We sell household cleaning appliances under our own brand and have them made under contract. Customers in flats want the outside of their windows washed without leaning out, so we need a corded twin-disc window cleaning robot with two sprays.

1. Volume: 60,000 a year.
2. It works on upright glass in any direction. It turns back at frames and at the bare edges of frameless panes.
3. Suction rating, as printed on the box: 2,800 Pa.
4. On the glass it takes no more than 330 x 160 mm and stands no more than 70 mm high, cord excluded.
5. Mass: at most 1.2 kg, without water, cord and remote.
6. It carries at least 30 ml of water, filled by the user, and sprays on both sides whichever way it hangs.
7. It runs from our outside adapter, 24 V and 3 A, through a 5.5 x 2.1 mm barrel connector that locks.
8. If the mains fail it stays on the glass for at least 15 minutes and sounds an alarm.
9. It takes our 3 mm safety rope. The rope must be able to stop a fall of one metre, which we rate at 330 N along the body.
10. Damp air and dirt drawn off the glass stay away from the electronics.
11. An infrared remote with ten commands, on two AAA cells, works from either side of the pane. The robot also has its own power button.
12. Cloths come off for washing without tools. Six spares are in the box.
13. The maker is an injection moulder with a hand assembly line. Tools should open in one line, with side slides only where a shape cannot do without.

The designer's answer:

**What the glass asks**

At the brief's limits the robot weighs 1.23 kg with water, or 12.1 N. Three cases govern.

- Holding: each pad seals over a band from 43.5 to 69.5 mm radius. Taking the suction as acting to 56 mm, two pads give 2 x π x 0.056² x 2,800 = 55 N. At rest they need a friction coefficient of 12.1/55 = 0.22.
- Walking: one disc stands and the body swings about it. With the body level, the weight acts 75 mm from that disc: 12.1 x 0.075 = 0.91 N m.
- Falling: 330 N at the rope's anchor.

**One fan, two discs, one height**

The discs stand 150 mm apart, with 145 mm pads. The waist between them takes the fan, with the tank beneath it. Each drive sits beside its disc's axis.

| Choice | Taken | Alternative | Why it loses |
|---|---|---|---|
| Suction | one fan in the middle, ducted to both pads | a fan over each disc | a casing of 38.5 mm radius there runs into the gear hood, 21 mm from the axis, and the battery, 33 mm away |
| Air out of the pad | up through a hollow hub, 25 mm lip seal | a seal round the 100 mm wheel | seal drag grows with diameter squared: 16 times |
| Reduction | worm, then two spur stages | spur gears only | 0.91 N m pushes back 0.91/198 = 4.6 mN m on the motor, so an idle disc needs current |
| Water feed | small pump | gravity | with the body upright or level the head changes; one spray can lie 53 mm above the tank's middle |

The price of one fan is that a bad leak at one pad weakens both.

**Turning a disc under load**

The motor is a 24 V can type giving 11 mN m at 4,800 rpm. The ratio is 32 x 32/17 x 56/17 = 198. I take 55% for the greased worm and 90% for the spurs: 0.011 x 198 x 0.55 x 0.9 = 1.08 N m at 24 rpm, against the 0.91 that the weight asks. The sliding pad's drag comes on top; turning that disc as it slides lowers it. The driver's 0.55 A limit caps the disc at about 1.7 N m; there is no slip clutch.

The most loaded spur roots are those of the worm wheel's pinion. Its 0.19 N m at 6.8 mm radius is 28 N, which over 5.5 mm of module 0.8 teeth, with a form factor of 0.3, gives about 21 MPa, and 33 MPa at the peak.

The worm's lead angle is 4.8 degrees, so alone it holds the disc only if friction in the mesh stays above about 0.08. The 55% taken above means about 0.06, at which the motor's own drag has to help. The worm slides at π x 8.4 mm x 80 rev/s = 2.1 m/s, hence brass on acetal in PTFE grease. A 2 x 6 x 3 ball bearing on the shaft's end takes the thrust both ways, and keeps it off the motor.

The hub runs in a 6805 bearing (25 x 37 x 7), whose bore leaves room for the air. One glass-filled gear case sets every centre.

**Making 2,800 Pa and keeping the damp in**

A 68 mm impeller at 23,000 rpm has a tip speed of 82 m/s. With a pressure coefficient of 0.4 that gives 0.4 x 1.2 x 82² = 3,200 Pa. At full flow the wheel's narrowest air passage costs about 100 Pa of this and the exhaust slots at least 150, which leaves 2,950 at best; at 22,000 rpm it would be less than 2,700. The brushless motor delivers 11 mN m x 2,409 rad/s = 26 W, against an estimated 25 W.

The air passes hub, duct and fan, and leaves by slots in the tower under the cap. Lip seals, a duct gasket, foam frames round both spouts and a bead of sealant under the fan cover close that path off from the housing, except at windows in that cover. At the windows the impeller's back is meant to draw dry air in from the housing and over the motor.

**Pads that seal, turn and come off**

The cloth is pulled over a ring that snaps onto the wheel with five clips. Each clip bends 0.6 mm over 6.6 mm: 1.5 x 1 x 0.6/6.6² = 2% strain. Ten pointed lugs find the nearest of sixty V-ways, so the user need not line anything up. The sole is closed under the clips, since an opening there would feed air into the sealing band.

**Water in every attitude**

A weight on a limp tube sinks toward the tank's lowest corner and draws there. It stops about 8 mm short of the corner farthest from the outlet, so a little water stays behind. The pump feeds two ultrasonic mesh discs in series, and the rest returns to the tank. They sit in pods under the waist and aim outward at the glass at 45 degrees. A vent membrane lets air in. When its corner is lowest in a full tank it lies under water, and feeding may slow.

**Pieces and how they are made**

At 60,000 a year nearly every shape is moulded, with about 1 degree of draft.

| Pieces | Material | Process |
|---|---|---|
| Cover, cap, rim, button, wheels, pad rings, duct and lid, nozzles and chambers, cord clamp, remote shells and door | ABS | injection moulding |
| Chassis | PC-ABS V0 | injection moulding |
| Window, lenses | PC | injection moulding |
| Gear cases and lids, fan cover, impeller, shroud | PA6-GF30 | injection moulding |
| Output gears, worm wheels | acetal | injection moulding; worm wheels' teeth hobbed |
| Middle gears | PA6 | injection moulding |
| Worms | brass C360 | turning |
| Tank, tank lid | PP | injection moulding, welded |
| Keypad, filler plug, pressure tube | silicone | moulded, pressed, cut |
| Gaskets, battery pad | foam | die cutting |
| Pads, hems | microfibre | formed, die cut, sewn |
| Boards | FR4 | etched, soldered |

Bought: motors, bearings, seals, pump, atomisers, hoses, battery, connectors, pins and screws.

**Power, leads and sensing**

Fan 1.36 A, discs 0.74 A, 5 V rail 0.25 A and charger 0.24 A make 2.59 A. The charger pauses while either disc takes more than its 0.37 A, so with both at their limit of 0.55 A it is 1.36 + 1.10 + 0.25 = 2.71 A, which leaves 0.29 A. With a limit of 0.65 A and the charger on it would be 3.15 A, more than the adapter gives. The battery feeds fan and electronics but not the discs, so walking stops when the mains fail.

No cable crosses a turning joint. Leads end in keyed plugs on the main board, and only like circuits share a plug type. Motor current shows a frame. A pressure sensor shows a bare edge as the overhang narrows the 26 mm sealing band. Infrared receivers face up and down.

**Rope anchor**

The rope passes round a stainless steel pin, 5 mm thick and 12 mm long, in two moulded walls 7 mm apart. With free ends and the 3 mm rope at its middle, bending is 165 x (4.75 - 0.75) = 660 N mm on 12.3 mm³, or 54 MPa, about a quarter of its yield. A moulded bar of 4.2 x 5.6 mm would bear 36 MPa, which is near what ABS stands. Under the pin each wall bears 165/(5 x 2.5) = 13 MPa, a third of that. The walls are 3.5 mm thick there, which may leave a slight sink in the skin.

The pin is pressed from below into slots that open in the tool's line, and the cord's clamp shuts them. From the cover the load crosses the seam. If the chassis's tongue alone takes it, at most 2 x 330/(π x 68) = 3.1 N/mm bends the cover's 1.05 mm lip, at 3.1 x 1.45 x 6/1.05² = 24 MPa. The eight cover screws share the load, which lowers that.

**Assembly and service**

Each drive is greased and closed as a unit. Nozzles, tank, pump and drives go into the chassis from above. The duct then goes over both hubs and sets their spacing before the drives are screwed down. The fan follows on its bead of sealant, then main board, battery and cord, then the cover, screwed from below. Wheels and pads go on last. With the pads off, eight screws open the body.

**Check against the brief**

1. Volume: the processes suit it, with only the worms turned and the worm wheels' teeth hobbed; the hand line's minutes per robot are to be worked out.
2. Any direction, frames and edges: to be tested. The drive has 0.31 N m left for the sliding pad's drag, since the weight of the robot as built asks 0.77 N m. If the standing pad alone resists that, it needs friction of 0.77/(27.6 x 0.057) = 0.49, and more because it carries the weight too, which is high for wet cloth. The other pad, dragged without turning, would ask 0.22 x 27.6 x 0.15 = 0.91 N m even at the least friction that holds, three times what is left, so its disc must turn the way that helps. How far that relieves the standing pad must be worked out before release; if too little, the cloth needs more grip or the fan more suction.
3. Suction: to be tested. On paper 3,200 - 250 = 2,950 Pa at best reach the pads. The 5% in hand hangs on the assumed coefficient of 0.4, the least slot loss and a fan motor with 1 W to spare, so 2,800 Pa must be measured under the pads before release. If it is short, the exhaust slots must grow or the fan be made stronger.
4. Size: met, 295 x 145 x 62 mm against 330 x 160 x 70.
5. Mass: met, about 1,010 g of the 1,200 allowed.
6. Water: volume met, about 33 ml for the 30 asked (77 x 45 x 9.8 mm, less the lid's lip); spraying in every attitude to be tested. If a drowned membrane starves the sprays, the tank lid needs a second one in the opposite corner.
7. Supply: connector met; current to be tested. The worst sum of 2.71 A is 0.29 A under the adapter's limit, which has to cover the scatter of the motors and their drivers.
8. Mains failure: to be tested. With a fresh pack, 10.4 Wh at about 33 W for fan and electronics gives about 19 minutes. The 15 asked take 8.3 Wh, 80% of it, which an aged or cold pack may not give; it must then be larger. The alarm's loudness over the fan is to be tested.
9. Rope: to be tested. On paper pin, walls and seam bear 330 N; the seam has the least in hand, 24 MPa at most where ABS stands about 40. What the hole's edge takes as the rope bends over it is not worked out, so a fall of one metre must be tried on the rope before release.
10. Damp: to be tested for leaks, above all outward through the motor's windows. The joint under the fan cover has its bead of sealant because the slots' 150 Pa would push damp air out there.
11. Remote and button: provided, with ten key points and two AAA cells; range through the pane to be tested.
12. Cloths: six spares met. The rings come off without tools, but the pull that five clips ask of a hand is to be tested.
13. Tools: met; labour is open, as under 1. Slides serve only the exhaust slots, snap hooks, hose nipples and motor face, with blades behind the pad clips and a pin in the filler plug.

Release waits for the fall on the rope, since people may stand below, for the suction measured under the pads, and for the sum on the standing pad's grip.

Worm wear, fatigue of the worm wheels' pinions and the holding of an idle disc also need a life test.

design.py (build123d, millimetres) builds the pieces and their assembly, and ends with product, the parts list, where each made piece names the folder of its shop programs. Its other words: bodies: what moves as one, the first standing still; joins: how the copies of a body hold; joints: a tree, each at 0 in the pose drawn; holds_by: the pair that keeps a setting, or hand, or load; loose: taken away before the rest moves; stops: copies that meet at the end of a range; couples: gears, screws, belts and cables; followers: pushed along until they touch; cables: drawn only; order: each copy with the way it comes from, and how far; show: about six seconds of the product at work; beside: lies by the product; yearly: how many are made in a year; spec: the ratings, loads, sizes and flows of such a product; drives: what moves each axis; tools: tool points with their payload. Part 1 of 3:

FILE: design.py
"""Twin-disc window cleaning robot with two sprays, its remote and six spare cloths.

The glass is z = 0, the lamps are toward +y. The robot's pieces are drawn at their working height, each about its own upright axis.
"""
from functools import cache
from math import acos, asin, atan, atan2, copysign, cos, degrees, hypot, pi, radians, sin, tan

from build123d import *


DRAFT, LEAST_DRAFT, SHUT_OFF = 1, 0.6, 3  # degrees: on all mouldings, and where cavity and core shut on each other
CORNER_R, ROOT_R = 0.8, 0.4  # inside corners between walls, and at the roots of ribs and blades
SCREW, SMALL_SCREW, HUB_SCREW = 2.6, 2.2, 2.9  # thread-forming screws
PILOT = {SCREW: 2.05, SMALL_SCREW: 1.75, HUB_SCREW: 2.3}
GATE_ROOM = 0.5  # a flat or notch leaves so much room before the scar of an edge gate
PCB, PLAY = 1.6, 0.15  # board thickness, and the room left where two mouldings must not bind

# Body
DISC_Y = 75
LOBE_R, FLAT_R, WAIST_X = 69, 54, 64.5
Z_UNDER, Z_FLOOR, Z_SEAM, Z_EDGE, Z_CEILING, Z_FLAT, Z_TOP = 13, 15, 28, 39, 55, 57, 62
WALL, TONGUE, TONGUE_H, SEAM_PLAY = 2.2, 1, 2.5, 0.15
CHASSIS_TUCK, COVER_TUCK = 2, 0.4  # how far each side wall leans in from the seam
Z_SHELF, SHELF_FALL, SHELF_REACH, BLEND_R = 42.6, 9, (96, 175), 3.5  # the waist's shelf falls by so much at that x, and at that y
TOWER_R, TOWER_TOP_R, TOP_OPENING_R = 44.5, 43.5, 36
VENT_L, VENT_H, VENT_PITCH = 9, 1.6, 11
VENT_Z = (44, 47.5, 51)  # the rim hides the top row
CAP_R, RIM_W, NOTCH_R, Z_CAP, Z_RIM_FLANGE = 47, 3.3, 11.5, 60.2, 58.3
RIM_SKIRT_R = 34.2
CAP_GATE_Y = RIM_W - CAP_R + GATE_ROOM  # a flat for the cap's gate, down in the seam to the rim
LOBE_ROOM_R, SHELF_ROOM_R, TOWER_ROOM_R = WALL, WALL / 2, 0.6  # the cover's inside corners; the tower's stays clear of the spouts' foam
SPRUE_Y, SPRUE_D = -40, 3.5  # the cover's sprue, whose scar stands free in a hole of the rim's flange
RIM_SCREWS = [(x, y) for x in (29, -29) for y in (29, -29)]  # they carry the pull on the grip
BUTTON_Y, BUTTON_D, BUTTON_STROKE = 52, 16, 1.3
WINDOW_Y, WINDOW_L, WINDOW_W = 73, 41, 20
LAMP_Y, LAMP_D, LAMP_PITCH = 91, 6, 11
LAMPS = [(k * LAMP_PITCH, LAMP_Y) for k in (-1, 0, 1)]
Z_FLANGE = Z_CEILING - 1.2  # under button, window and lenses
ROPE_Y, ROPE_HOLE, ROPE_HOLE_L = -133, 6.5, 6
Z_ROPE_LIP = 52  # from here down the hole's ends lean in
ROPE_BAR, Z_ROPE_BAR, ROPE_WAY, Z_WELL = (5, 12), 39.5, 3.6, 36.2  # a 3 mm rope goes in at the hole, round this steel pin and out again
TIP_Y, CORD_D, NECK_W, NECK_H = -DISC_Y - LOBE_R, 4, 8, 6
CLAMP_W, CLAMP_Y, CLAMP_EAR_T, CLAMP_BITE, SLEEVE_D, COLLAR = 10, (-139.5, -129.6), 2.4, 0.35, 5, (11, 8, 2.5)  # the cord's clamp, and the collar behind it
CLAMP_EAR_W, CLAMP_END_Y, Z_CLAMP_SHOULDER = 6, ROPE_Y + 7, Z_SEAM + COLLAR[1] / 2 + 0.3
CLAMP_SCREWS = [(side * 7.9, sum(CLAMP_Y) / 2) for side in (1, -1)]
COVER_SCREWS = [(sx * x, sy * y, z) for x, y, z in ((55, 36, 30), (20, 130.5, 40.5)) for sx in (1, -1) for sy in (1, -1)]  # z: where cover and chassis meet
CUP_FLOOR, CUP_BORE, POST_GRIP = 2, 5.4, 8
RIB_T, RIB_H, RIB_R, RIB_TURNS, SADDLE_Y = 1.4, 8, 54, (68, 125), (-18, -2)  # chassis ribs about a disc's axis
CAP_HOOKS, CAP_HOOK_W, Z_CAP_HOOK = 4, 8, Z_CEILING - 1.55

# Discs
PAD_R, CLOTH, HEM, HEM_R = 72.5, 3, 2, 56
RING_R, Z_RING, Z_SOLE, LEDGE_R = PAD_R - CLOTH, 9.3, 4.6, 43.5
WHEEL_R, Z_WHEEL, WHEEL_WALL, WHEEL_RIBS, RING_RIBS = 50, 10.5, 1.8, 15, 20
SKIRT_R, WHEEL_LEAD, Z_BORE, Z_CATCH = 47.7, 1.4, 10.8, 11.2  # the wheel's tapered skirt finds the ring's bore
CLIPS, CLIP_W, CLIP_T, CLIP_BITE, CATCH_ANGLE = 5, 7, (1, 0.75), 0.6, 55  # under 2% strain, half the pull of a square catch
LUGS, WAYS, WAY_W, Z_WAY = 10, 60, 4.6, 8.5  # pointed lugs slide into the nearest of the skirt's V-ways
STUDS, STUD_R, STUD_H = 20, 60, 0.9  # they bite into the cloth and turn it
FOAM_R, FOAM_T, FOAM_GAP = (43.7, 46.4), 3, 2.2  # soft sponge of 20 kPa seals wheel to ring inside the clips and lugs
BEARING_BORE, BEARING_D, BEARING_W = 25, 37, 7  # ball bearing 6805
SEAL_D, SEAL_W = 32, 4  # lip seal 25 x 32 x 4
ORING_BORE, ORING_CORD, ORING_GAP = 21, 1.5, 1.2
HUB_BORE_R, SPOKES, SPOKE_T, Z_SPOKE, Z_HUB_TOP = 10.4, 3, 1.5, 13, 31.6
PRESS, CRUSH = 0.04, 0.1  # interference: of plain fits on a diameter, of crush ribs on a side
CRUSH_RIBS, CRUSH_R = 9, 0.6

# Drive, about its disc's axis: worm 32:1, then 32:17 and 56:17, 198:1 in all; teeth and pins run in 2 g of PTFE gear grease
FINE, MEDIUM, COARSE, BACKLASH = 0.7, 0.8, 1, 0.12  # modules of the three stages, and the play in a mesh
OUTPUT_TEETH, MIDDLE_TEETH, WHEEL_TEETH, PINION_TEETH = 56, 32, 32, 17  # the last pinion's roots bear 17 MPa, 27 at the peak
WORM_PITCH_D, WORM_L, WORM_Y, WORM_CHAMFER, WORM_NOSE = 8.4, 14, 16.5, 0.8, (3.4, 2.5)
WORM_LEAD, LEAD_ANGLE = pi * FINE, atan(FINE / WORM_PITCH_D)
MOTOR_X, MOTOR_Y, Z_MOTOR, MOTOR_WALL, MOTOR_WALL_W = 43.8, 11, 35, 2, 22
MOTOR_D, MOTOR_L, MOTOR_NOSE, MOTOR_HOLES, SHAFT_D, SHAFT_L, ARMATURE_D = 27.7, 37.8, 10, 16, 2, 27, 20  # can motor of size 385
MOTOR_NOSE_L, MOTOR_SCREW = 2.5, 2.5
END_D, END_W, END_Y, END_WALL = 6, 3, WORM_Y + WORM_L + WORM_NOSE[1], 1.3  # ball bearing 692 on the shaft's end: between worm and clip it takes the thrust both ways
CIRCLIP_BORE, CIRCLIP_D, CIRCLIP_T = 1.5, 4, 0.4  # DIN 6799
WHEEL_AT = (MOTOR_X - (WORM_PITCH_D + FINE * WHEEL_TEETH) / 2, 26.3)
LAST_SPAN, FIRST_SPAN = COARSE * (OUTPUT_TEETH + PINION_TEETH) / 2, MEDIUM * (MIDDLE_TEETH + PINION_TEETH) / 2
MIDDLE_TURN = atan2(WHEEL_AT[1], WHEEL_AT[0]) + acos((hypot(*WHEEL_AT) ** 2 + LAST_SPAN**2 - FIRST_SPAN**2) / (2 * hypot(*WHEEL_AT) * LAST_SPAN))
MIDDLE_AT = (LAST_SPAN * cos(MIDDLE_TURN), LAST_SPAN * sin(MIDDLE_TURN))
Z_PINION, Z_MIDDLE_HUB, Z_OUTPUT, Z_STEP, Z_MIDDLE_TOP, WHEEL_W = 18.5, 21.7, (18.5, 26), 26.5, 32, 5
PIN_D, PIN_L, PIN_PRESS, Z_PIN, END_PLAY = 3, 24, 0.03, 16, 0.2  # each pin is pressed lightly into the case, and steadied and shut in by the lid
CASE_R, CASE_WALL, Z_CASE, Z_GEAR_LID, Z_HOOD, HOOD_WALL = 31.3, 1.6, 26.6, 28.2, 42, 1.5
HOOD = [(MOTOR_X - 13.2, MOTOR_Y + 3, 3), (MOTOR_X + MOTOR_WALL_W / 2, MOTOR_Y + 3, 3), (MOTOR_X + 1.5, END_Y + 2.5, 5.7), (*MIDDLE_AT, 15.7), (*WHEEL_AT, 14)]
CASE_EARS = [((-23.2, -26), (-19.4, -21.8)), ((23.2, -26), (19.4, -21.8)), ((-21.5, 27), (-18, 22.6)), ((33, 49), (31.5, 43.5))]  # screw, root
LID_EARS = [((-12, 32.5), (-10.4, 28.2)), ((58, 23.5), (53, 21.9))]  # the lid's own screws stand in hollow dowels
CASE_SCREWS, LID_SCREWS, EAR_R, SPIGOT_D = [screw for screw, _ in CASE_EARS], [screw for screw, _ in LID_EARS], 3.4, 4.3
DOWEL_D, DOWEL_H, DOWEL_PLAY, DOWEL_SLOT = 4, 1.3, 0.05, 0.5  # one dowel places the lid; the other turns it, in a slot so much longer than wide
GATE_POST_D, GEAR_GATE, WHEEL_GATE = 2, (4.3, 0), (-8.9, 0)  # posts that carry the gates of cluster gears and wheel clear of their neighbours
DRIVES = [Pos(0, DISC_Y), Pos(0, -DISC_Y) * Rot(0, 0, 180)]

# Duct and fan
DUCT_R, DUCT_WALL, FLANGE_R, SOCKET_R = 18.15, 1.6, 19.7, 17.6
Z_DUCT, Z_DUCT_LID, Z_FAN_FLOOR, GASKET = 36.5, 37.5, 39.3, 1.5
DUCT_SCREWS = [(s * x, s * (DISC_Y + y)) for s in (1, -1) for x, y in ((23, -3), (-16.3, 16.3))]
FAN_SCREWS = [(x, y) for x in (27, -27) for y in (33, -33)]
INLET_R, FAN_R, FAN_WALL, Z_FAN_EAR, Z_FAN_ROOF, HAT_R, Z_HAT = 14.8, 38.5, 1.6, 41.1, 53, 21, 58
SPOUT_W, SPOUT_BORE, Z_SILL, FAN_LEAD_TURN, ROOF_RIBS, ROOF_RIB_R = 39.6, 33.4, 42.7, 237, 8, 31.5
SPOUT_GAP, SPOUT_FOAM, SPOUT_FOAM_W, Z_SPOUT_FOAM = 1, 1.5, 3, (39.6, 54.8)  # a foam frame seals each spout to the tower round its slots
IMPELLER_R, EYE_R, BLADES, BLADE_SWEEP, SKIN = 34, 16.6, 9, 50, 1.2  # 3200 Pa at 23000 rpm; the 4 l/s that leak through cloths and eye ask 25 W of the shaft
Z_NOSE, Z_SHROUD, Z_DISH, Z_IMPELLER, GROOVE = 38.5, 41, 44.6, 47.4, 0.3
FAN_SHAFT_D, BELL_D, FAN_BASE_D, Z_FAN_BASE, FAN_BOLT_R, FAN_BOLTS = 3, 23, 36, 54, 14, 3
PORT_AT, PORT_D, TUBE_SQUEEZE = (6, -DISC_Y + 8), 5, 0.8  # pressure tap

# Spray
TANK_L, TANK_W, TANK_WALL, Z_TANK = 80, 48, 1.4, 26.2  # holds 33 ml
TANK_SCREWS, TANK_RAIL_L = [(21.5, 27.5), (-21.5, -27.5)], 29
FILLER_X, FILLER_D, FILLER_NECK, TETHER_X, TETHER_D = 29.5, 6.5, 9.4, 12, 2.6
PLUG_CAP_R, Z_PLUG_CAP, TAB_T, TAB_END = 5, 11.6, 2, (42, 1.5)  # the tab ends where the pads are two fingers apart
PICKUP_D, PICKUP_BORE, PICKUP_END, SINKER_D, SINKER_L = 2, 1, (-14, 8), 5, 12  # a limp tube whose weight sinks to the lowest corner, however the robot hangs
BREATHER_AT, BREATHER_D, BREATHER_HOLE = (-31, 14), 7.6, 2  # lets air in as the water goes
NOZZLE_X, NOZZLE_Z, NOZZLE_TILT, NOZZLE_PLAY = 53, 11.3, 45, 0.07
POD_X, POD_WALL, Z_POD, SPRAY_HOLE = 48.6, 1.5, 3.6, (47.6, 59.2, 14.4)  # a closed pod of the chassis holds each nozzle, whose face covers its one hole
NOZZLE_D, NOZZLE_BORE, NOZZLE_L, NOZZLE_LIP, CHAMBER_END = 22, 19.2, 5.8, 1.2, 12
POD_PLAY = 0.3  # between the nozzle's rim and the pod's slanted wall
NOZZLE_GATE_X = GATE_ROOM - POD_PLAY - NOZZLE_D / 2  # nozzle and chamber are gated on a flat
MESH_D, MESH_T, MESH_SEAL_T, MESH_SQUEEZE = 16, 0.7, 3, 0.4  # atomiser disc of 16 mm in its silicone ring
SHOULDER_T, RIDGE_H, LEAD_NOTCH = 1.2, 0.3, 2.4  # the chamber's shoulder, its energy director, and the notch that its key enters
NOZZLE_SCREW, Z_NOZZLE_EAR, NOZZLE_EAR_T = (55, 14.2), 20, 1.6
BARB_UP, BARB_BACK, BARB_L, BARB_D, BARB_BORE = 2, 9, 7, 3, 1.2
NOZZLE = Location(Plane((NOZZLE_X, 0, NOZZLE_Z), x_dir=(sin(radians(NOZZLE_TILT)), 0, cos(radians(NOZZLE_TILT))), z_dir=(-cos(radians(NOZZLE_TILT)), 0, sin(radians(NOZZLE_TILT)))))
HOSE_X, _, HOSE_Z = (NOZZLE * Pos(BARB_UP, 0, BARB_BACK)).position
HOSE_D, HOSE_BORE, HOSE_BEND, HOSE_CROSS_Y = 4.5, 2.7, 8, 41
TANK_OUT_X, TANK_RETURN_X = 6, -6
PUMP_PORTS, PUMP_HEAD, PUMP_LUG = 8, (17, 14, 16), 12
PUMP_X, PUMP_Y, Z_PUMP_LUG = HOSE_X - PUMP_PORTS / 2, -65, 21
SIDES = [Location(), Rot(0, 0, 180)]
NOZZLE_SCREWS = [(sx * NOZZLE_SCREW[0], sy * NOZZLE_SCREW[1]) for sx in (1, -1) for sy in (1, -1)]

# Electrics
BATTERY_AT, BATTERY, BATTERY_PAD, Z_POCKET = (-44, DISC_Y + 2), (22, 56, 28), 1, 25
SENSOR_X, SENSOR_Y, SENSOR_D, SENSOR_NOSE, Z_SENSOR = 55.5, 21.5, 7, 5, 21
UNDER_RECEIVER, UNDER_LAMP, Z_UNDER_LAMP = (-SENSOR_X, SENSOR_Y), (-SENSOR_X, -SENSOR_Y), 19.5  # both face the user through the pane
Z_MAIN, MAIN_BOARD = 44.5, (-28, 43, -112, -43)  # x and y from and to
BOARD_POSTS, LID_POSTS = [(32, -48), (32, -106)], [(-11, -49), (-9, -87)]
Z_PANEL, PANEL_BOARD, PANEL_SCREWS = 48, (-18.5, 18.5, 46, 102), [(14.5, 54), (-14.5, 54), (0, 98.5)]
SWITCH_W, SWITCH_H, PLUNGER_H = 6, 3.4, 5
SERIES = {"PH": (2, 3.9, 6.25, 1.35, 4.8), "XH": (2.5, 4.9, 9.2, 2.3, 6.1), "VH": (3.96, 3.9, 13.4, 2, 8.5)}  # JST side-entry headers: pitch, width beyond the pins, mouth, back, height
PLUG_IN, PLUG_OUT = {"PH": 4.85, "XH": 5.75, "VH": 12}, 2  # a JST PHR housing is 6.85 long, an XHP 7.75
MAIN_SOCKETS = {  # series, ways, the way the mouth faces, place along that edge; only like circuits have like plugs
    "supply": ("VH", 2, 270, 14), "panel": ("PH", 7, 0, -61.5), "motor A": ("XH", 2, 0, -75), "spray right": ("PH", 2, 0, -87), "pump": ("PH", 3, 0, -96),
    "fan": ("XH", 4, 180, -52), "battery": ("XH", 3, 180, -65), "under": ("PH", 5, 180, -77.5), "spray left": ("PH", 2, 180, -88.5), "motor B": ("XH", 2, 180, -99)}
JACK_Y, JACK_D, JACK_RIBS, CORD_BEND_Y = -262, 13, 3, -215

KIT_TURN = 22
REMOTE = Pos(233, -30) * Rot(0, 0, KIT_TURN)
REMOTE_L, REMOTE_W, REMOTE_R = 146, 36, 3
REMOTE_T, REMOTE_SEAM, REMOTE_WALL = 16.5, 7, 1.6
KEYS = [(0, 54, 17, 8, 3.5), (-8.2, 40, 12, 8, 3), (8.2, 40, 12, 8, 3), (0, 18, 29, 29, 9), (-8.2, -7.5, 12, 8, 3), (8.2, -7.5, 12, 8, 3)]  # x, y, width, length, corner
CROSS, CROSS_KEY, CROSS_REACH = KEYS[3], 13, 10.5
KEY_POINTS = [key[:2] for key in KEYS] + [(CROSS[0] + x * CROSS_REACH, CROSS[1] + y * CROSS_REACH) for x, y in ((1, 0), (0, 1), (-1, 0), (0, -1))]
Z_REMOTE_BOARD, REMOTE_BOARD, Z_KEY_MAT, KEY_SWITCH_H = 9, (-15.5, 15.5, -14, 68), 13.9, 1.5
REMOTE_SCREWS, REMOTE_CUP_FLOOR = [(x, y) for x in (11, -11) for y in (63, 0)], 2
HOLDER_Y, HOLDER, CELL_L, CELL_X, Z_CELL = -43, (24, 52, 12.4), 44.3, 5.6, 8.1  # holder for two AAA cells
CELL_WIRE, IR_LED_LEG = (2, -12), 8  # where the holder's leads and the LED's legs enter the board
DOOR_W, DOOR_L, DOOR_T, DOOR_HOOK_X, DOOR_HOOK_W, Z_DOOR_HOOK = 30, 55, 1.4, 13.7, 6, 7.5
ROLL_D, ROLL_L, ROLL_PITCH, BAND_END = 40, 50, 41.5, 8
PILE = Pos(159, -66) * Rot(0, 0, KIT_TURN)
ROLLS = [((k - row / 2) * ROLL_PITCH, (1 - row) * ROLL_PITCH * sin(radians(60))) for row in range(3) for k in range(row + 1)]

CUT, UP = Mode.SUBTRACT, (Align.CENTER, Align.CENTER, Align.MIN)


# Features that the pieces share
def lean(height, draft=DRAFT):
    return abs(height) * tan(radians(draft))


def outline(circles, grow=0):
    """The face inside a belt laid anticlockwise round circles (x, y, r); a negative r is a hollow."""
    rings = [(Vector(x, y), r + grow) for x, y, r in circles]
    if len(rings) == 1:
        return Face(Wire.make_circle(rings[0][1], Plane(rings[0][0])))
    runs = []
    for (a, ra), (b, rb) in zip(rings, rings[1:] + rings[:1]):
        side = (ra - rb) / (b - a).length
        out = (b - a).normalized().rotate(Axis.Z, -degrees(acos(side if abs(side) < 1 - 1e-9 else round(side))))
        runs.append((a + out * ra, b + out * rb, out.rotate(Axis.Z, 90)))
    edges = []
    for (start, end, way), (onward, _, _) in zip(runs, runs[1:] + runs[:1]):
        edges += [Edge.make_line(start, end)] if (end - start).length > 1e-4 else []
        edges.append(Edge.make_tangent_arc(end, way, onward))
    return Face(Wire(edges))


def oblong(width, length, r, x=0, y=0):
    """Corner circles of a rounded rectangle, or of a slot."""
    corners = [(x + sx * (width / 2 - r), y + sy * (length / 2 - r), r) for sx, sy in ((1, -1), (1, 1), (-1, 1), (-1, -1))]
    return list(dict.fromkeys(corners))


def spanning(x0, x1, y0, y1, r):
    return oblong(x1 - x0, y1 - y0, r, (x0 + x1) / 2, (y0 + y1) / 2)


def disc(r, x=0, y=0):
    return [(x, y, r)]


def bar(a, b, thickness):
    return [(*a, thickness / 2), (*b, thickness / 2)]


def drafted(circles, z0, z1, grow=0, draft=DRAFT, mode=Mode.ADD):
    """A pad, rib or pocket that has its outline at z0 and narrows toward z1."""
    ends = [Pos(0, 0, z) * outline(circles, g).outer_wire() for z, g in ((z0, grow), (z1, grow - lean(z1 - z0, draft)))]
    add(Solid.make_loft(ends, ruled=True), mode=mode)


def dished(circles, z0, z1, r, grow=0, draft=DRAFT, mode=Mode.ADD):
    """A drafted cup or pocket whose edge at z1 is rounded."""
    with BuildPart() as body:
        drafted(circles, z0, z1, grow, draft)
        fillet(edges_at(body, z1), r)
    add(body.part, mode=mode)


def straight(circles, z0, z1, grow=0, mode=Mode.ADD):
    add(Solid.extrude(Pos(0, 0, z0) * outline(circles, grow), (0, 0, z1 - z0)), mode=mode)


def revolved(*profile, arc=360, mode=Mode.ADD):
    """A half section of points (r, z) or (r, z, corner radius), turned about Z."""
    with BuildSketch(Plane.XZ) as section:
        Polygon(*[point[:2] for point in profile], align=None)
        for r, z, radius in [point for point in profile if len(point) == 3]:
            fillet(section.vertices().sort_by_distance((r, z))[0], radius)
    add(Solid.revolve(section.sketch.face(), arc, Axis.Z).rotate(Axis.Z, -(arc % 360) / 2), mode=mode)


def rib(x0, x1, thickness, foot, top):
    """A rib along X with rounded roots, whose ends lie in walls."""
    half, apron = thickness / 2, thickness / 2 + 2 * ROOT_R
    with BuildSketch(Plane.YZ.offset(x0)) as section:
        Polygon((0, foot - ROOT_R), (apron, foot - ROOT_R), (apron, foot), (half, foot), (half - lean(top - foot), top), (0, top), align=None)
        fillet(section.vertices().sort_by_distance((half, foot))[0], ROOT_R)
        mirror(about=Plane.YZ)
    add(Solid.extrude(section.sketch.face(), (x1 - x0, 0, 0)))


def hole(d, mouth, bottom, lead=0.3, draft=0):
    """A cored hole with a lead-in at its mouth; with draft, d is its size half way down."""
    step, half = lead if bottom > mouth else -lead, lean(bottom - mouth, draft) / 2
    revolved((0, mouth), (d / 2 + half + lead, mouth), (d / 2 + half, mouth + step), (d / 2 - half, bottom), (0, bottom), mode=CUT)


def boss(screw, foot, tip, bottom):
    drafted(disc(screw + 0.1), tip, foot, draft=-LEAST_DRAFT)
    hole(PILOT[screw], tip, bottom, draft=LEAST_DRAFT)


def crush_ribs(r, mouth, end):
    """Ribs round a bearing's seat, their axes at r; they take up the moulding's scatter."""
    with PolarLocations(r, CRUSH_RIBS):
        revolved((0, mouth), (CRUSH_R / 2, mouth), (CRUSH_R, mouth + 1), (CRUSH_R, end), (0, end))


def gate_flat(x, z0, z1, turn=0):
    """A flat on a round rim, at x on the -X side before it is turned; the parting is at z0."""
    with Locations(Rot(0, 0, turn)):
        drafted(spanning(x - 2, x, -8, 8, 0.5), z0, z1, draft=-DRAFT, mode=CUT)


def clearance(screw, z0, z1):
    straight(disc(screw / 2 + 0.15), z0, z1, mode=CUT)


def barb(start=0):
    """A hose nipple along Z; it is bored once it stands on its wall."""
    r = BARB_D / 2
    revolved((0, start), (r, start), (r, BARB_L - 3), (r + 0.15, BARB_L - 2.8), (r - 0.1, BARB_L), (0, BARB_L))


def teeth(module, count):
    """Involute teeth of 20 degrees, the first on +X."""
    pitch, angle = module * count / 2, radians(20)
    base, root, tip = pitch * cos(angle), pitch - 1.25 * module, pitch + module
    involute = lambda r: tan(acos(min(base / r, 1))) - acos(min(base / r, 1))
    half = lambda r: (pi * module - BACKLASH) / 4 / pitch + involute(pitch) - involute(r)
    point = lambda r, turn: Vector(r * cos(turn), r * sin(turn))
    low, step, edges = max(base, root), 2 * pi / count, []
    for turn in (k * step for k in range(count)):
        for side in (-1, 1):
            edges.append(Edge.make_three_point_arc(*[point(r, turn + side * half(r)) for r in (low, (2 * low + tip) / 3, tip)]))
            edges += [Edge.make_line(point(root, turn + side * half(low)), point(low, turn + side * half(low)))] if low > root else []
        edges.append(Edge.make_three_point_arc(*[point(tip, turn + side * half(tip)) for side in (-1, 0, 1)]))
        edges.append(Edge.make_three_point_arc(*[point(root, turn + t) for t in (half(low), step / 2, step - half(low))]))
    return Face(Wire(edges))


def gear(module, count, z0, z1):
    extrude(Pos(0, 0, z0) * teeth(module, count), z1 - z0, dir=(0, 0, 1))


def edges_at(builder, z, select=Select.ALL):
    return builder.edges(select).filter_by(lambda edge: abs(edge.bounding_box().min.Z - z) < 0.01 and edge.bounding_box().size.Z < 0.01)


# Shell
WAIST_R = (DISC_Y**2 + WAIST_X**2 - LOBE_R**2) / (2 * (LOBE_R - WAIST_X))
PEANUT = [(0, DISC_Y, LOBE_R), (-WAIST_X - WAIST_R, 0, -WAIST_R), (0, -DISC_Y, LOBE_R), (WAIST_X + WAIST_R, 0, -WAIST_R)]
TIP_WALL = Plane((0, TIP_Y, Z_SEAM), x_dir=(1, 0, 0), z_dir=(0, 1, 0))
WELL = spanning(-ROPE_HOLE / 2 - 0.3, ROPE_HOLE / 2 + 0.3, TIP_Y - 4, ROPE_Y + ROPE_BAR[0] / 2 + ROPE_WAY, 1)
ROPE_AXIS = Plane((0, ROPE_Y, Z_ROPE_BAR), x_dir=(0, 1, 0), z_dir=(1, 0, 0))
POD = [(POD_X, 0, NOZZLE_D / 2 + 0.45), *[(59, side * (NOZZLE_D / 2 - 1.55), 2) for side in (-1, 1)]]
SPRAY_OPENING = spanning(*SPRAY_HOLE[:2], -SPRAY_HOLE[2] / 2, SPRAY_HOLE[2] / 2, 5.5)
POSTS = [(x, y, Z_DUCT - DUCT_WALL) for x, y in FAN_SCREWS] + [(x, y, Z_MAIN) for x, y in BOARD_POSTS]


def tower_r(z):
    return TOWER_TOP_R + (Z_FLAT - z) * (TOWER_R - TOWER_TOP_R) / (Z_FLAT - Z_EDGE)


@cache
def cover_body(depth=0):
    """The cover's skin, or with depth = 1 the room under it: two bevelled lobes and the fan's tower, blended into the waist's crowned shelf."""
    inset, drop = depth * WALL, depth * (Z_FLAT - Z_CEILING)
    foot, high, (across, along) = Z_SEAM - 6, 95, SHELF_REACH
    slope = (LOBE_R - COVER_TUCK - FLAT_R) / (Z_FLAT - Z_EDGE)
    bevel_r = lambda z: FLAT_R + (Z_FLAT - z) * slope - inset * hypot(1, slope)
    tower_top, lobe_top = ((Z_CEILING, TOWER_ROOM_R), (Z_CEILING, LOBE_ROOM_R)) if depth == 1 else ((high + 5,), (high,))
    with BuildPart() as body:
        for y, z in ((-along, Z_SHELF - SHELF_FALL - drop), (0, Z_SHELF - drop), (along, Z_SHELF - SHELF_FALL - drop)):
            with BuildSketch(Plane.XZ.offset(y)):
                with BuildLine():
                    crown = ThreePointArc((-across, z - SHELF_FALL), (0, z), (across, z - SHELF_FALL))
                    Polyline(crown @ 1, (across, 0), (-across, 0), crown @ 0)
                make_face()
        loft()
        with Locations(Rot(0, 0, 90)):
            revolved((0, foot), (tower_r(foot) - inset, foot), (tower_r(tower_top[0]) - inset, *tower_top), (0, tower_top[0]))
            with Locations(*[Pos(side * DISC_Y) * Rot(0, 0, 90 - 90 * side) for side in (1, -1)]):
                revolved((0, foot), (bevel_r(foot), foot), (bevel_r(lobe_top[0]), *lobe_top), (0, lobe_top[0]))
        if not depth:
            fillet([edge for edge in body.edges().filter_by(GeomType.BSPLINE) if edge.bounding_box().max.Z > Z_EDGE - 3], BLEND_R)
        split(bisect_by=Plane.XY.offset(Z_FLAT - drop), keep=Keep.BOTTOM)
        drafted(PEANUT, Z_SEAM, Z_TOP, -inset, degrees(atan(COVER_TUCK / (Z_EDGE - Z_SEAM))), Mode.INTERSECT)
        if not depth:
            fillet(edges_at(body, Z_FLAT), 1.2)
        if depth == 1:  # where the shelf meets the side walls
            fillet([edge for edge in body.edges().filter_by(GeomType.BSPLINE) if edge.bounding_box().size.Y > DISC_Y and abs(edge.center().Y) < 1], SHELF_ROOM_R)
    return body.part


@cache
def chassis_body(depth=0):
    floor = Z_UNDER + depth * (Z_FLOOR - Z_UNDER)
    with BuildPart() as body:
        drafted(PEANUT, Z_SEAM, floor, -depth * WALL, degrees(atan(CHASSIS_TUCK / (Z_SEAM - Z_UNDER))))
        fillet(edges_at(body, floor), 2.5 - 1.7 * depth)
    return body.part


def cord_way(mode=CUT):
    """The grommet's notch in the seam."""
    with Locations(TIP_WALL):
        straight(oblong(NECK_W, NECK_H, NECK_H / 2), -3, WALL + 1, mode=mode)


def clamp_jaws(z):
    """A pocket from the seam to z leaves two jaws, which bite into the cord's sleeve."""
    drafted(spanning(1.5 - CLAMP_W / 2, CLAMP_W / 2 - 1.5, CLAMP_Y[0] + 2, CLAMP_Y[1] - 2, 0.5), Z_SEAM, z, mode=CUT)
    with Locations(TIP_WALL):
        straight(disc(SLEEVE_D / 2 - CLAMP_BITE), CLAMP_Y[0] - TIP_Y - 0.3, CLAMP_Y[1] - TIP_Y + 0.3, mode=CUT)


def rope_hole(grow=0, mode=CUT):
    """Under its upper lip the ends lean more, for there the mould's pin shuts on the core."""
    foot = ROPE_HOLE_L - 2 * lean(Z_ROPE_LIP - Z_ROPE_BAR, SHUT_OFF - LEAST_DRAFT)
    sections = [Pos(0, 0, z) * outline(oblong(ROPE_HOLE, length, 1.6, 0, ROPE_Y), grow + 0.1 - lean(Z_FLAT - z, LEAST_DRAFT)).outer_wire()
                for z, length in ((Z_FLAT, ROPE_HOLE_L), (Z_ROPE_LIP, ROPE_HOLE_L), (Z_ROPE_BAR, foot))]
    add(Solid.make_loft(sections, ruled=True), mode=mode)


def vents(mode=CUT):
    for side in (1, -1):
        with Locations(*[Plane((0, k * VENT_PITCH, z), x_dir=(0, 1, 0), z_dir=(side, 0, 0)) for k in (-1, 0, 1) for z in VENT_Z]):
            straight(oblong(VENT_L, VENT_H, VENT_H / 2), TOWER_R - 8, TOWER_R + 0.5, mode=mode)


def make_cover():
    with BuildPart() as inside:
        drafted(WELL, Z_WELL, Z_FLAT, 1.4, -LEAST_DRAFT)
        drafted(spanning(-ROPE_BAR[1] / 2 - 1, ROPE_BAR[1] / 2 + 1, TIP_Y - 3, ROPE_Y + 4.5, 1), Z_WELL, Z_FLAT, draft=-LEAST_DRAFT)  # thicker walls carry the rope's pin
        drafted(WELL, Z_WELL, Z_FLAT, draft=LEAST_DRAFT, mode=CUT)
        for x, y, z in COVER_SCREWS:
            with Locations((x, y)):
                boss(SCREW, Z_FLAT, z, z + 7.3)
        add(cover_body(0.7), mode=Mode.INTERSECT)
    with BuildPart() as cover:
        add(cover_body())
        rope_hole()
        fillet([edge for edge in cover.edges(Select.LAST) if edge.bounding_box().min.Z > Z_ROPE_BAR + 1], 0.6)  # the rope bends over this lip
        add(cover_body(1), mode=CUT)
        add(inside.part)
        with Locations(ROPE_AXIS):
            straight(bar((0, 0), (0, -8), ROPE_BAR[0] - PIN_PRESS), -ROPE_BAR[1] / 2 - 0.1, ROPE_BAR[1] / 2 + 0.1, mode=CUT)  # the pin's slots, open downward and closed at their ends
        with BuildPart(mode=CUT):  # rebate for the chassis's tongue
            straight(PEANUT, Z_SEAM, Z_SEAM + TONGUE_H + 0.2, TONGUE + SEAM_PLAY - WALL)
            straight(PEANUT, Z_SEAM, Z_SEAM + TONGUE_H + 0.2, -WALL - 0.3, CUT)
        with Locations(*PANEL_SCREWS):
            boss(SMALL_SCREW, Z_CEILING, Z_PANEL + PCB, Z_CEILING + 0.4)
        with Locations(*RIM_SCREWS):
            drafted(disc(2.3), Z_CEILING, Z_CEILING - 4)
            hole(PILOT[SMALL_SCREW], Z_FLAT, Z_CEILING - 4)
        straight(disc(TOP_OPENING_R), Z_CEILING, Z_FLAT, mode=CUT)
        straight(disc(BUTTON_D / 2 + 0.2, 0, BUTTON_Y), Z_CEILING, Z_FLAT, mode=CUT)
        straight(oblong(WINDOW_L, WINDOW_W, WINDOW_W / 2, 0, WINDOW_Y), Z_CEILING, Z_FLAT, PLAY, CUT)
        with Locations(*LAMPS):
            straight(disc(LAMP_D / 2 + 0.1), Z_CEILING, Z_FLAT, mode=CUT)
        vents()
        cord_way()
    return cover.part


def notched(r, z0, z1, inset=0, draft=DRAFT):
    """The round of the cap with its bite for the button."""
    with BuildPart() as body:
        drafted(disc(r), z0, z1, -inset, draft)
        drafted(disc(NOTCH_R, 0, BUTTON_Y), z0, z1, inset, -draft, CUT)
        horns = [edge for edge in body.edges() if edge.bounding_box().size.Z > 0.5 and edge.center().Y > r / 2 and 5 < abs(edge.center().X) < 2 * NOTCH_R]
        fillet(horns, 1.5)
    return body.part


def make_cap_rim():
    with BuildPart() as rim:
        add(notched(CAP_R, Z_FLAT + 1, Z_TOP, draft=2))
        fillet(edges_at(rim, Z_TOP), 1.2)
        add(notched(CAP_R, Z_FLAT + 1, Z_FLAT, RIM_W - 1.3, 0))
        add(notched(CAP_R, Z_TOP, Z_RIM_FLANGE, RIM_W), mode=CUT)
        revolved((RIM_SKIRT_R - 1, Z_CEILING), (TOP_OPENING_R - 0.5, Z_CEILING), (TOP_OPENING_R - 0.15, Z_CEILING + 0.5), (TOP_OPENING_R - 0.15, Z_CAP), (RIM_SKIRT_R - 1, Z_CAP))
        revolved((0, Z_CEILING), (RIM_SKIRT_R, Z_CEILING), (RIM_SKIRT_R + 0.1, Z_CAP - 0.5), (RIM_SKIRT_R + 0.5, Z_CAP), (0, Z_CAP), mode=CUT)
        with Locations(*RIM_SCREWS):
            clearance(SMALL_SCREW, Z_FLAT, Z_RIM_FLANGE)
        straight(disc(SPRUE_D / 2 + 1, 0, SPRUE_Y), Z_FLAT, Z_RIM_FLANGE, mode=CUT)
    return rim.part


def make_cap():
    r, ledge = RIM_SKIRT_R - 0.1, Z_CEILING - PLAY
    with BuildPart() as hook:
        revolved((r - 1.15, Z_CAP), (r, Z_CAP), (r, ledge), (r + 0.5, ledge), (r + 0.5, ledge - 0.3), (r - 0.1, Z_CAP_HOOK), (r - 1, Z_CAP_HOOK), arc=30)
        drafted(oblong(10, CAP_HOOK_W, 1, r), Z_CAP, Z_CAP_HOOK, mode=Mode.INTERSECT)
    with BuildPart() as cap:
        add(notched(CAP_R, Z_CAP, Z_TOP, RIM_W + 0.2))
        chamfer(edges_at(cap, Z_TOP), 0.5)
        gate_flat(CAP_GATE_Y, Z_CAP, Z_TOP, 90)
        with PolarLocations(0, CAP_HOOKS):
            add(hook.part)
    return cap.part


def make_window():
    shape = oblong(WINDOW_L, WINDOW_W, WINDOW_W / 2)
    with BuildPart() as window:
        straight(shape, Z_CEILING, Z_FLAT + 0.1)
        chamfer(edges_at(window, Z_FLAT + 0.1), 0.3)
        straight(shape, Z_CEILING, Z_FLANGE, 1.3)  # gluing flange
        drafted(shape, Z_FLANGE, Z_FLAT - 1.5, -1.4, mode=CUT)
    return window.part


def make_lens():
    r, foot = LAMP_D / 2, Z_PANEL + PCB + PLAY
    with BuildPart() as lens:
        revolved((0, Z_FLAT + 0.4), (r, Z_FLAT + 0.4, 1), (r, Z_CEILING), (r + 1, Z_CEILING), (r + 1, Z_FLANGE), (r + 0.3, Z_FLANGE), (r + 0.2, foot),
                 (r - 1.1, foot), (r - 1.3, Z_FLAT - 1.2), (0, Z_FLAT - 1.2))
    return lens.part


def make_button():
    r, face, stem = BUTTON_D / 2, Z_FLAT + 0.8, Z_PANEL + PCB + PLUNGER_H
    with BuildPart() as button:
        revolved((0, face), (r, face, 0.7), (r, Z_CEILING), (r + 1.2, Z_CEILING), (r + 1.2, Z_FLANGE), (r - 1.4, Z_FLANGE), (r - 1.5, face - 1.6), (1.2, face - 1.6), (1.15, stem), (0, stem))
    return button.part


def from_below(grow=0, mode=Mode.ADD):
    """What the chassis has cored out from its underside: screw cups and hollow posts."""
    for x, y, z in COVER_SCREWS:
        drafted(disc(CUP_BORE / 2, x, y), z - CUP_FLOOR + grow, Z_UNDER - 1, grow, -LEAST_DRAFT, mode)
    for x, y, z in POSTS:
        drafted(disc(1.5, x, y), z - POST_GRIP + grow, Z_UNDER - 1, grow, -DRAFT, mode)


@cache
def pod_body(grow=0, top=Z_FLOOR):
    """The room for a nozzle under the floor, between two slants; grown by its wall, the pod's outside."""
    with BuildPart() as pod:
        drafted(POD, top, Z_POD - grow, grow)
        for point, way in (((0, 0, -NOZZLE_PLAY - grow), (0, 0, 1)), ((-NOZZLE_D / 2 - POD_PLAY - grow, 0, 0), (1, 0, 0))):
            split(bisect_by=Plane(NOZZLE * Location(Plane(point, z_dir=way))))
    return pod.part


def spray_hole(mode=CUT):
    drafted(SPRAY_OPENING, Z_FLOOR + 5, 0, draft=-LEAST_DRAFT, mode=mode)


def make_chassis():
    battery = oblong(*BATTERY[:2], 3, *BATTERY_AT)
    pump = oblong(*PUMP_HEAD[:2], 2, PUMP_X, PUMP_Y)
    with BuildPart() as ribs:
        drafted(battery, Z_FLOOR, Z_POCKET, 1.8, LEAST_DRAFT)
        drafted(battery, Z_FLOOR, Z_POCKET, 0.3, -LEAST_DRAFT, CUT)
        drafted(oblong(10, 36, 1, -CASE_R, DISC_Y), Z_FLOOR, Z_POCKET, draft=-DRAFT, mode=CUT)  # open toward the gear case
        straight(pump, Z_FLOOR, Z_FLOOR + 1.4, 1.35)
        straight(pump, Z_FLOOR, Z_FLOOR + 1.4, 0.15, CUT)
        drafted(spanning(-CLAMP_W / 2 - 0.5, CLAMP_W / 2 + 0.5, *CLAMP_Y, 0.5), Z_SEAM, Z_FLOOR, draft=-LEAST_DRAFT)  # the cord's saddle
        drafted(bar((0, CLAMP_Y[0]), (0, TIP_Y), RIB_T), Z_FLOOR, Z_FLOOR + RIB_H)
        clamp_jaws(Z_FLOOR)
        with BuildPart():  # a hood rises to the nozzle's face round the spray's hole
            drafted(SPRAY_OPENING, Z_FLOOR, Z_FLOOR + 3.2, 1.6)
            split(bisect_by=Plane(NOZZLE * Pos(0, 0, -NOZZLE_PLAY)), keep=Keep.BOTTOM)
            mirror(about=Plane.YZ)
        with Locations(*DRIVES):
            for y in SADDLE_Y:  # saddles under the motor
                drafted(bar((CASE_R + 2, y), (LOBE_R, y), RIB_T), Z_FLOOR, Z_MOTOR - MOTOR_D / 2 - 2 * PLAY)
            with Locations(*[Rot(0, 0, turn) for turn in RIB_TURNS]):
                drafted(bar((RIB_R, 0), (LOBE_R, 0), RIB_T), Z_FLOOR, Z_FLOOR + RIB_H)
        for x, y, _ in COVER_SCREWS[:4]:
            drafted(bar((x, y), (copysign(LOBE_R, x), y), RIB_T), Z_FLOOR, Z_FLOOR + RIB_H)
        for side in (1, -1):  # the tank lies between these
            straight(oblong(TANK_RAIL_L, 1.2, 0.6, 0, side * (TANK_W / 2 + 0.7)), Z_FLOOR, Z_FLOOR + 1.5)
        add(chassis_body(0.5), mode=Mode.INTERSECT)
    with BuildPart() as bosses:
        for x, y, z in COVER_SCREWS:
            drafted(disc(CUP_BORE / 2 + 1.3, x, y), z, Z_FLOOR, draft=-LEAST_DRAFT)
        for x, y, z in POSTS:
            drafted(disc(2.8, x, y), z, Z_FLOOR, draft=-DRAFT)
        with Locations(*DRIVES), Locations(*CASE_SCREWS):  # their spigots locate the gear cases
            seat = Z_CASE - CASE_WALL
            revolved((0, Z_FLOOR), (3.1, Z_FLOOR), (3, seat), (SPIGOT_D / 2, seat), (SPIGOT_D / 2, seat + 0.9), (SPIGOT_D / 2 - 0.3, seat + 1.2), (0, seat + 1.2))
            hole(PILOT[SCREW], seat + 1.2, Z_FLOOR, 0.1, LEAST_DRAFT)
        with Locations(*TANK_SCREWS):
            boss(SMALL_SCREW, Z_FLOOR, Z_TANK, Z_FLOOR + 2)
        with Locations((PUMP_X + PUMP_LUG, PUMP_Y)):
            boss(SMALL_SCREW, Z_FLOOR, Z_PUMP_LUG, Z_FLOOR)
        with Locations(*NOZZLE_SCREWS):
            boss(SMALL_SCREW, Z_FLOOR, Z_NOZZLE_EAR, Z_FLOOR)
        with Locations(*CLAMP_SCREWS):
            boss(SCREW, Z_FLOOR, Z_SEAM, Z_FLOOR)
        with Locations(UNDER_RECEIVER):
            straight(disc(SENSOR_D / 2 + 1.2), Z_FLOOR, Z_FLOOR + 3)
            hole(SENSOR_D + 0.2, Z_FLOOR + 3, Z_FLOOR)
        with Locations(UNDER_LAMP):
            drafted(disc(SENSOR_NOSE / 2 + 1.4), Z_FLOOR, Z_UNDER_LAMP)
    with BuildPart() as openings:
        with Locations(*DRIVES):
            straight(disc(BEARING_D / 2 - 1.7), Z_UNDER, Z_FLOOR)
        with Locations(*SIDES):
            add(pod_body())
            spray_hole(Mode.ADD)
        with Locations(*NOZZLE_SCREWS):
            straight(disc(PILOT[SMALL_SCREW] / 2 - 0.05), Z_FLOOR - 0.6, Z_FLOOR)
        straight(disc(SENSOR_NOSE / 2 + 0.1, *UNDER_RECEIVER), Z_UNDER, Z_FLOOR)
        drafted(disc(SENSOR_NOSE / 2 + 0.05, *UNDER_LAMP), Z_UNDER, Z_UNDER_LAMP, draft=-LEAST_DRAFT)
        straight(disc(FILLER_NECK / 2 + 0.2, FILLER_X), Z_UNDER, Z_FLOOR)
        straight(disc(TETHER_D / 2, TETHER_X), Z_UNDER, Z_FLOOR)
        from_below()
        for x, y, z in COVER_SCREWS:
            straight(disc(SCREW / 2 + 0.15, x, y), z - CUP_FLOOR, z)
        for x, y, z in POSTS:
            straight(disc(PILOT[SCREW if z < Z_MAIN else SMALL_SCREW] / 2, x, y), z - POST_GRIP, z)
        cord_way(Mode.ADD)
    with BuildPart() as chassis:
        straight(PEANUT, Z_SEAM, Z_SEAM + TONGUE_H, TONGUE - WALL)
        chamfer(edges_at(chassis, Z_SEAM + TONGUE_H), 0.3)
        straight(PEANUT, Z_SEAM, Z_SEAM + TONGUE_H, -WALL, CUT)
        add(chassis_body() - chassis_body(1))
        with Locations(*SIDES):
            add(pod_body(POD_WALL, Z_UNDER))
        add(ribs.part)
        add(bosses.part)
        add(openings.part, mode=CUT)
    return chassis.part


def make_cord_clamp():
    """Grips the cord's sleeve on the chassis; the trough in its top turns the rope round the cover's pin, away from the cord, and its cheeks shut the pin's slots."""
    shoulder, top = Z_CLAMP_SHOULDER, Z_WELL - 0.2
    with BuildPart() as clamp:
        drafted(spanning(-CLAMP_W / 2, CLAMP_W / 2, TIP_Y + WALL + 0.8, CLAMP_END_Y, 1), shoulder, top)
        with Locations(ROPE_AXIS):
            straight(disc(ROPE_BAR[0] / 2 + ROPE_WAY), -ROPE_HOLE / 2 - 0.3, ROPE_HOLE / 2 + 0.3, mode=CUT)
        drafted(spanning(-CLAMP_W / 2, CLAMP_W / 2, *CLAMP_Y, 1), shoulder, Z_SEAM, draft=LEAST_DRAFT)
        straight(bar(*CLAMP_SCREWS, CLAMP_EAR_W), Z_SEAM, Z_SEAM + CLAMP_EAR_T)
        clamp_jaws(shoulder - 0.8)
        with Locations(*CLAMP_SCREWS):
            clearance(SCREW, Z_SEAM, Z_SEAM + CLAMP_EAR_T)
    return clamp.part


# Drives
Z_HOOD_CEILING, Z_DOWEL_EAR = Z_HOOD - HOOD_WALL, Z_GEAR_LID + DOWEL_H
WORM_AXIS = Plane((MOTOR_X, 0, Z_MOTOR), x_dir=(-1, 0, 0), z_dir=(0, 1, 0))
END_POCKET = oblong(END_D, END_W, 0.1, MOTOR_X, END_Y + END_W / 2)


def motor_holes(start, mode=CUT):
    with Locations(WORM_AXIS), GridLocations(MOTOR_HOLES, 0, 2, 1):
        straight(disc(MOTOR_SCREW / 2 + 0.1), start, MOTOR_Y + MOTOR_WALL + 0.5, mode=mode)


def cradle(d, y0, y1):
    """A round seat on the worm's axis, open upward, with a lead-in."""
    r = d / 2
    with BuildSketch(WORM_AXIS.offset(y0)) as section:
        Circle(r)
        Polygon((r, 0), (r, 1.2), (r + 0.4, 2.4), (r + 0.6, 8), (-r - 0.6, 8), (-r - 0.4, 2.4), (-r, 1.2), (-r, 0), align=None)
    extrude(section.sketch, y1 - y0, mode=CUT)


def tower_core(grow=0, mode=CUT):
    """Hollows the tower of the worm's bearing from below."""
    drafted(oblong(END_D, END_W, 0.8, MOTOR_X, END_Y + END_W / 2), Z_FLOOR, Z_MOTOR - END_D / 2 - 1.5 + grow, 0.1 + grow, mode=mode)


def make_gear_case():
    """One moulding sets every centre: the hub's bearing, both pins, the motor's nose and the worm's bearing."""
    floor, seat = Z_FLOOR + CASE_WALL, Z_FLOOR + BEARING_W
    wall_x, wall_y = (MOTOR_X - MOTOR_WALL_W / 2, MOTOR_X + MOTOR_WALL_W / 2), (MOTOR_Y, MOTOR_Y + MOTOR_WALL)
    with BuildPart() as case:
        for shape in (disc(CASE_R), HOOD):
            dished(shape, Z_CASE, Z_FLOOR, CORNER_R + CASE_WALL)
        for screw, root in CASE_EARS:
            straight(bar(screw, root, 2 * EAR_R), Z_CASE - CASE_WALL, Z_CASE)
        for screw, root in LID_EARS:
            drafted(bar(screw, root, DOWEL_D + 0.8), Z_CASE, Z_CASE - 6.5)
        for shape in (disc(CASE_R), HOOD):
            dished(shape, Z_CASE, floor, CORNER_R, -CASE_WALL, mode=CUT)
        with BuildPart():  # the motor's wall, whose face has no draft
            drafted(spanning(*wall_x, wall_y[0] - 1, wall_y[1], 0.3), Z_CASE, Z_HOOD_CEILING - 0.2, 0.08, LEAST_DRAFT)
            split(bisect_by=Plane.XZ.offset(-MOTOR_Y), keep=Keep.BOTTOM)
        drafted(spanning(*wall_x, wall_y[0] + 1, wall_y[1], 0.3), Z_CASE, floor, 0.08, -LEAST_DRAFT)
        cradle(MOTOR_NOSE + DOWEL_PLAY, wall_y[0] - 1, wall_y[1] + 0.5)
        motor_holes(MOTOR_Y - 1)
        drafted(END_POCKET, Z_MOTOR + 2.4, floor, END_WALL, -LEAST_DRAFT)  # the tower of the worm's bearing
        tower_core()
        cradle(END_D, END_Y - DOWEL_PLAY / 2, END_Y + END_W + DOWEL_PLAY / 2)
        cradle(CIRCLIP_D + 0.7, END_Y - END_WALL - 0.5, END_Y + END_W + END_WALL + 0.5)
        drafted(disc(BEARING_D / 2 + 2.1), floor, seat + 1.3)
        fillet(edges_at(case, floor, Select.LAST), CORNER_R)
        straight(disc(BEARING_D / 2 - 1.5), seat, seat + 1.3, mode=CUT)
        hole(BEARING_D + 2 * PLAY, Z_FLOOR, seat, 0.3, LEAST_DRAFT)
        crush_ribs(BEARING_D / 2 - CRUSH + CRUSH_R, Z_FLOOR + 0.5, seat)
        for at, top in ((MIDDLE_AT, Z_MIDDLE_HUB - END_PLAY), (WHEEL_AT, Z_STEP - END_PLAY)):
            with Locations(at):
                drafted(disc(3.2), top, floor, draft=-DRAFT)
                fillet(edges_at(case, floor, Select.LAST), CORNER_R)
                hole(PIN_D - PIN_PRESS, top, Z_PIN)
        with Locations(*CASE_SCREWS):  # the drive floats on the chassis's spigots until the duct has set its place
            straight(disc(SPIGOT_D / 2 + PLAY), Z_CASE - CASE_WALL, Z_CASE, mode=CUT)
        with Locations(*LID_SCREWS):
            top = Z_CASE + DOWEL_H - 0.1
            revolved((0, Z_CASE), (DOWEL_D / 2, Z_CASE), (DOWEL_D / 2, top - 0.3), (DOWEL_D / 2 - 0.3, top), (0, top))
            hole(PILOT[SMALL_SCREW], top, Z_CASE - 5.7, 0.1, LEAST_DRAFT)
    return case.part


HOOD_END = Plane((0, MOTOR_Y + 2 * PLAY, Z_CASE), z_dir=(0, cos(radians(SHUT_OFF)), -sin(radians(SHUT_OFF))))

def hood_body(inset=0):
    """The hood, or the room so far inside its skin; the end toward the motor leans back."""
    with BuildPart() as hood:
        dished(HOOD, Z_CASE, Z_HOOD - inset, CORNER_R + HOOD_WALL - inset, -inset, LEAST_DRAFT)
        split(bisect_by=HOOD_END.offset(inset))
    return hood.part


def motor_way(mode=CUT):
    """The hood's open end, which the case's motor wall closes."""
    half = MOTOR_WALL_W / 2 + 0.2
    drafted(spanning(MOTOR_X - half, MOTOR_X + half, MOTOR_Y - 1, MOTOR_Y + MOTOR_WALL + 1, 0.2), Z_HOOD_CEILING, Z_CASE, draft=-LEAST_DRAFT, mode=mode)


def make_gear_lid():
    near, far = map(Vector, LID_SCREWS)
    slot = [tuple(far + (far - near).normalized() * side * DOWEL_SLOT / 2)[:2] for side in (-1, 1)]
    with BuildPart() as lid:
        straight(disc(CASE_R), Z_CASE, Z_GEAR_LID)
        drafted(spanning(MOTOR_X - MOTOR_D / 2 - 0.2, MOTOR_X, -CASE_R, CASE_R, 0.2), Z_CASE, Z_GEAR_LID, draft=-DRAFT, mode=CUT)  # a flat lets the lid down past the motor
        for screw, root in CASE_EARS + LID_EARS:
            straight(bar(screw, root, 2 * EAR_R), Z_CASE, Z_GEAR_LID)
        with Locations(*LID_SCREWS):
            straight(disc(EAR_R), Z_GEAR_LID, Z_DOWEL_EAR)
        add(hood_body())
        add(hood_body(HOOD_WALL), mode=CUT)
        motor_way()
        straight(oblong(4, 1.6, 0.3, MOTOR_X, END_Y + END_W / 2), Z_MOTOR + END_D / 2, Z_HOOD_CEILING)  # keeps the worm's bearing in its seat
        for at, tip in ((MIDDLE_AT, Z_MIDDLE_TOP + 0.5 + END_PLAY), (WHEEL_AT, Z_MOTOR + WHEEL_W / 2 + 0.3 + END_PLAY)):
            with Locations(at):
                drafted(disc(2.9), tip, Z_HOOD_CEILING, draft=-DRAFT)
                fillet(edges_at(lid, Z_HOOD_CEILING, Select.LAST), CORNER_R)
                hole(PIN_D + PLAY, tip, Z_PIN + PIN_L + END_PLAY, 0.6)
        hole(2 * SOCKET_R + DOWEL_PLAY, Z_GEAR_LID, Z_CASE, 0.5)
        with Locations(*CASE_SCREWS):
            straight(disc(SCREW / 2 + 2 * PLAY), Z_CASE, Z_GEAR_LID, mode=CUT)
        with Locations(near):
            hole(DOWEL_D + DOWEL_PLAY, Z_CASE, Z_CASE + DOWEL_H)
            clearance(SMALL_SCREW, Z_CASE, Z_DOWEL_EAR)
        straight(bar(*slot, DOWEL_D + DOWEL_PLAY), Z_CASE, Z_CASE + DOWEL_H, mode=CUT)
        drafted(bar(*slot, DOWEL_D + DOWEL_PLAY), Z_CASE, Z_CASE + 0.3, 0.3, 45, CUT)  # lead-in
        straight(bar(*slot, SMALL_SCREW + 2 * PLAY), Z_CASE, Z_DOWEL_EAR, mode=CUT)
    return lid.part


def make_output_gear():
    """The last gear, in one with the hollow hub through which the air rises."""
    r, shoulder, foot = BEARING_BORE / 2, Z_FLOOR + BEARING_W, Z_WHEEL + ORING_GAP
    rim, web, top = COARSE * (OUTPUT_TEETH / 2 - 1.25) - 2.6, Z_OUTPUT[1] - 2, Z_OUTPUT[1]
    with BuildPart() as output:
        gear(COARSE, OUTPUT_TEETH, *Z_OUTPUT)
        dished(disc(rim), Z_OUTPUT[0], web, CORNER_R, mode=CUT)
        revolved((0, foot), (r - 0.4, foot), (r - 0.2, foot + 0.4), (r - 0.1, Z_FLOOR), (r - 0.1, shoulder), (r + 1.4, shoulder), (r + 1.45, web, CORNER_R), (r + 3, web), (r + 3, top),
                 (r, top, ROOT_R), (r, Z_HUB_TOP - 1), (r - 0.4, Z_HUB_TOP), (0, Z_HUB_TOP))
        revolved((0, foot), (HUB_BORE_R + 0.4, foot), (HUB_BORE_R + 0.15, foot + 0.4), (HUB_BORE_R, top), (HUB_BORE_R + 0.1, Z_HUB_TOP), (0, Z_HUB_TOP), mode=CUT)
        crush_ribs(r + CRUSH - CRUSH_R, Z_FLOOR + 0.3, shoulder)
        with PolarLocations(0, SPOKES):
            drafted(bar((2, 0), (HUB_BORE_R + 0.9, 0), SPOKE_T), Z_SPOKE, top, draft=-LEAST_DRAFT)
        straight(disc(HUB_SCREW + 0.1), Z_SPOKE, Z_FLOOR, mode=CUT)
        straight(disc(HUB_BORE_R - 5.5), Z_SPOKE, Z_FLOOR, mode=CUT)
        boss(HUB_SCREW, top, Z_FLOOR, top)
    return output.part


def make_middle_gear():
    with BuildPart() as middle:
        gear(COARSE, PINION_TEETH, Z_PINION, Z_STEP)
        gear(MEDIUM, MIDDLE_TEETH, Z_STEP, Z_MIDDLE_TOP)
        revolved((0, Z_PINION), (4.7, Z_PINION), (4.55, Z_STEP - 0.5), (3.1, Z_STEP - 0.5), (3, Z_MIDDLE_HUB), (0, Z_MIDDLE_HUB), mode=CUT)
        drafted(disc(9.7), Z_MIDDLE_TOP, Z_STEP + 2, mode=CUT)
        drafted(disc(3), Z_STEP, Z_MIDDLE_TOP + 0.5)
        drafted(bar((2, 0), GEAR_GATE, GATE_POST_D), Z_MIDDLE_TOP + 0.5, Z_STEP + 2, draft=-DRAFT)
        hole(PIN_D + 0.15, Z_MIDDLE_HUB, Z_MIDDLE_TOP + 0.5)
    return middle.part


def make_worm_wheel():
    low, high = Z_MOTOR - WHEEL_W / 2, Z_MOTOR + WHEEL_W / 2
    twist = degrees(WHEEL_W * tan(LEAD_ANGLE) / (FINE * WHEEL_TEETH / 2))
    with BuildPart() as wheel:
        add(Solid.extrude_linear_with_rotation(Pos(0, 0, low) * Rot(0, 0, -twist / 2) * teeth(FINE, WHEEL_TEETH), (0, 0, low), (0, 0, WHEEL_W), twist))
        gear(MEDIUM, PINION_TEETH, Z_STEP, low)
        revolved((2.7, Z_STEP), (3.9, Z_STEP), (3.82, low - 0.5), (2.78, low - 0.5), mode=CUT)
        drafted(disc(8.3), high, low + 1.8, mode=CUT)
        drafted(disc(3), low, high + 0.3)
        drafted(bar((2, 0), GEAR_GATE, GATE_POST_D), high + 0.3, low + 1.8, draft=-DRAFT)
        hole(PIN_D + 0.15, Z_STEP, high + 0.3)
    return wheel.part


WORM_R, WORM_ROOT = WORM_PITCH_D / 2 + FINE, WORM_PITCH_D / 2 - 1.25 * FINE


def groove_width(r):
    return (WORM_LEAD + BACKLASH) / 2 + 2 * (r - WORM_PITCH_D / 2) * tan(radians(20))


def make_worm():
    out = WORM_R + 0.2
    with BuildSketch(Plane.XZ) as groove:
        Polygon(*[(r, side * groove_width(r) / 2) for r, side in ((WORM_ROOT, -1), (out, -1), (out, 1), (WORM_ROOT, 1))], align=None)
    one_turn = sweep(groove.sketch, Helix(WORM_LEAD, WORM_LEAD, WORM_PITCH_D / 2), is_frenet=True)
    with BuildPart() as worm:
        with Locations(Rot(0, 0, 90)):
            revolved((0, 0), (WORM_R - WORM_CHAMFER, 0), (WORM_R, WORM_CHAMFER), (WORM_R, WORM_L - WORM_CHAMFER), (WORM_R - WORM_CHAMFER, WORM_L), (0, WORM_L))
        for k in range(-1, round(WORM_L / WORM_LEAD) + 1):
            add(Pos(0, 0, k * WORM_LEAD) * one_turn, mode=CUT, clean=False)
        add(Pos(0, 0, WORM_L) * Solid.make_cylinder(WORM_NOSE[0] / 2, WORM_NOSE[1]), clean=False)  # bears on the inner ring
        add(Solid.make_cylinder(SHAFT_D / 2, WORM_L + WORM_NOSE[1]), mode=CUT, clean=False)
        add(Solid.make_cone(SHAFT_D / 2 + 0.3, SHAFT_D / 2 - 0.1, 0.4), mode=CUT, clean=False)
    return worm.part
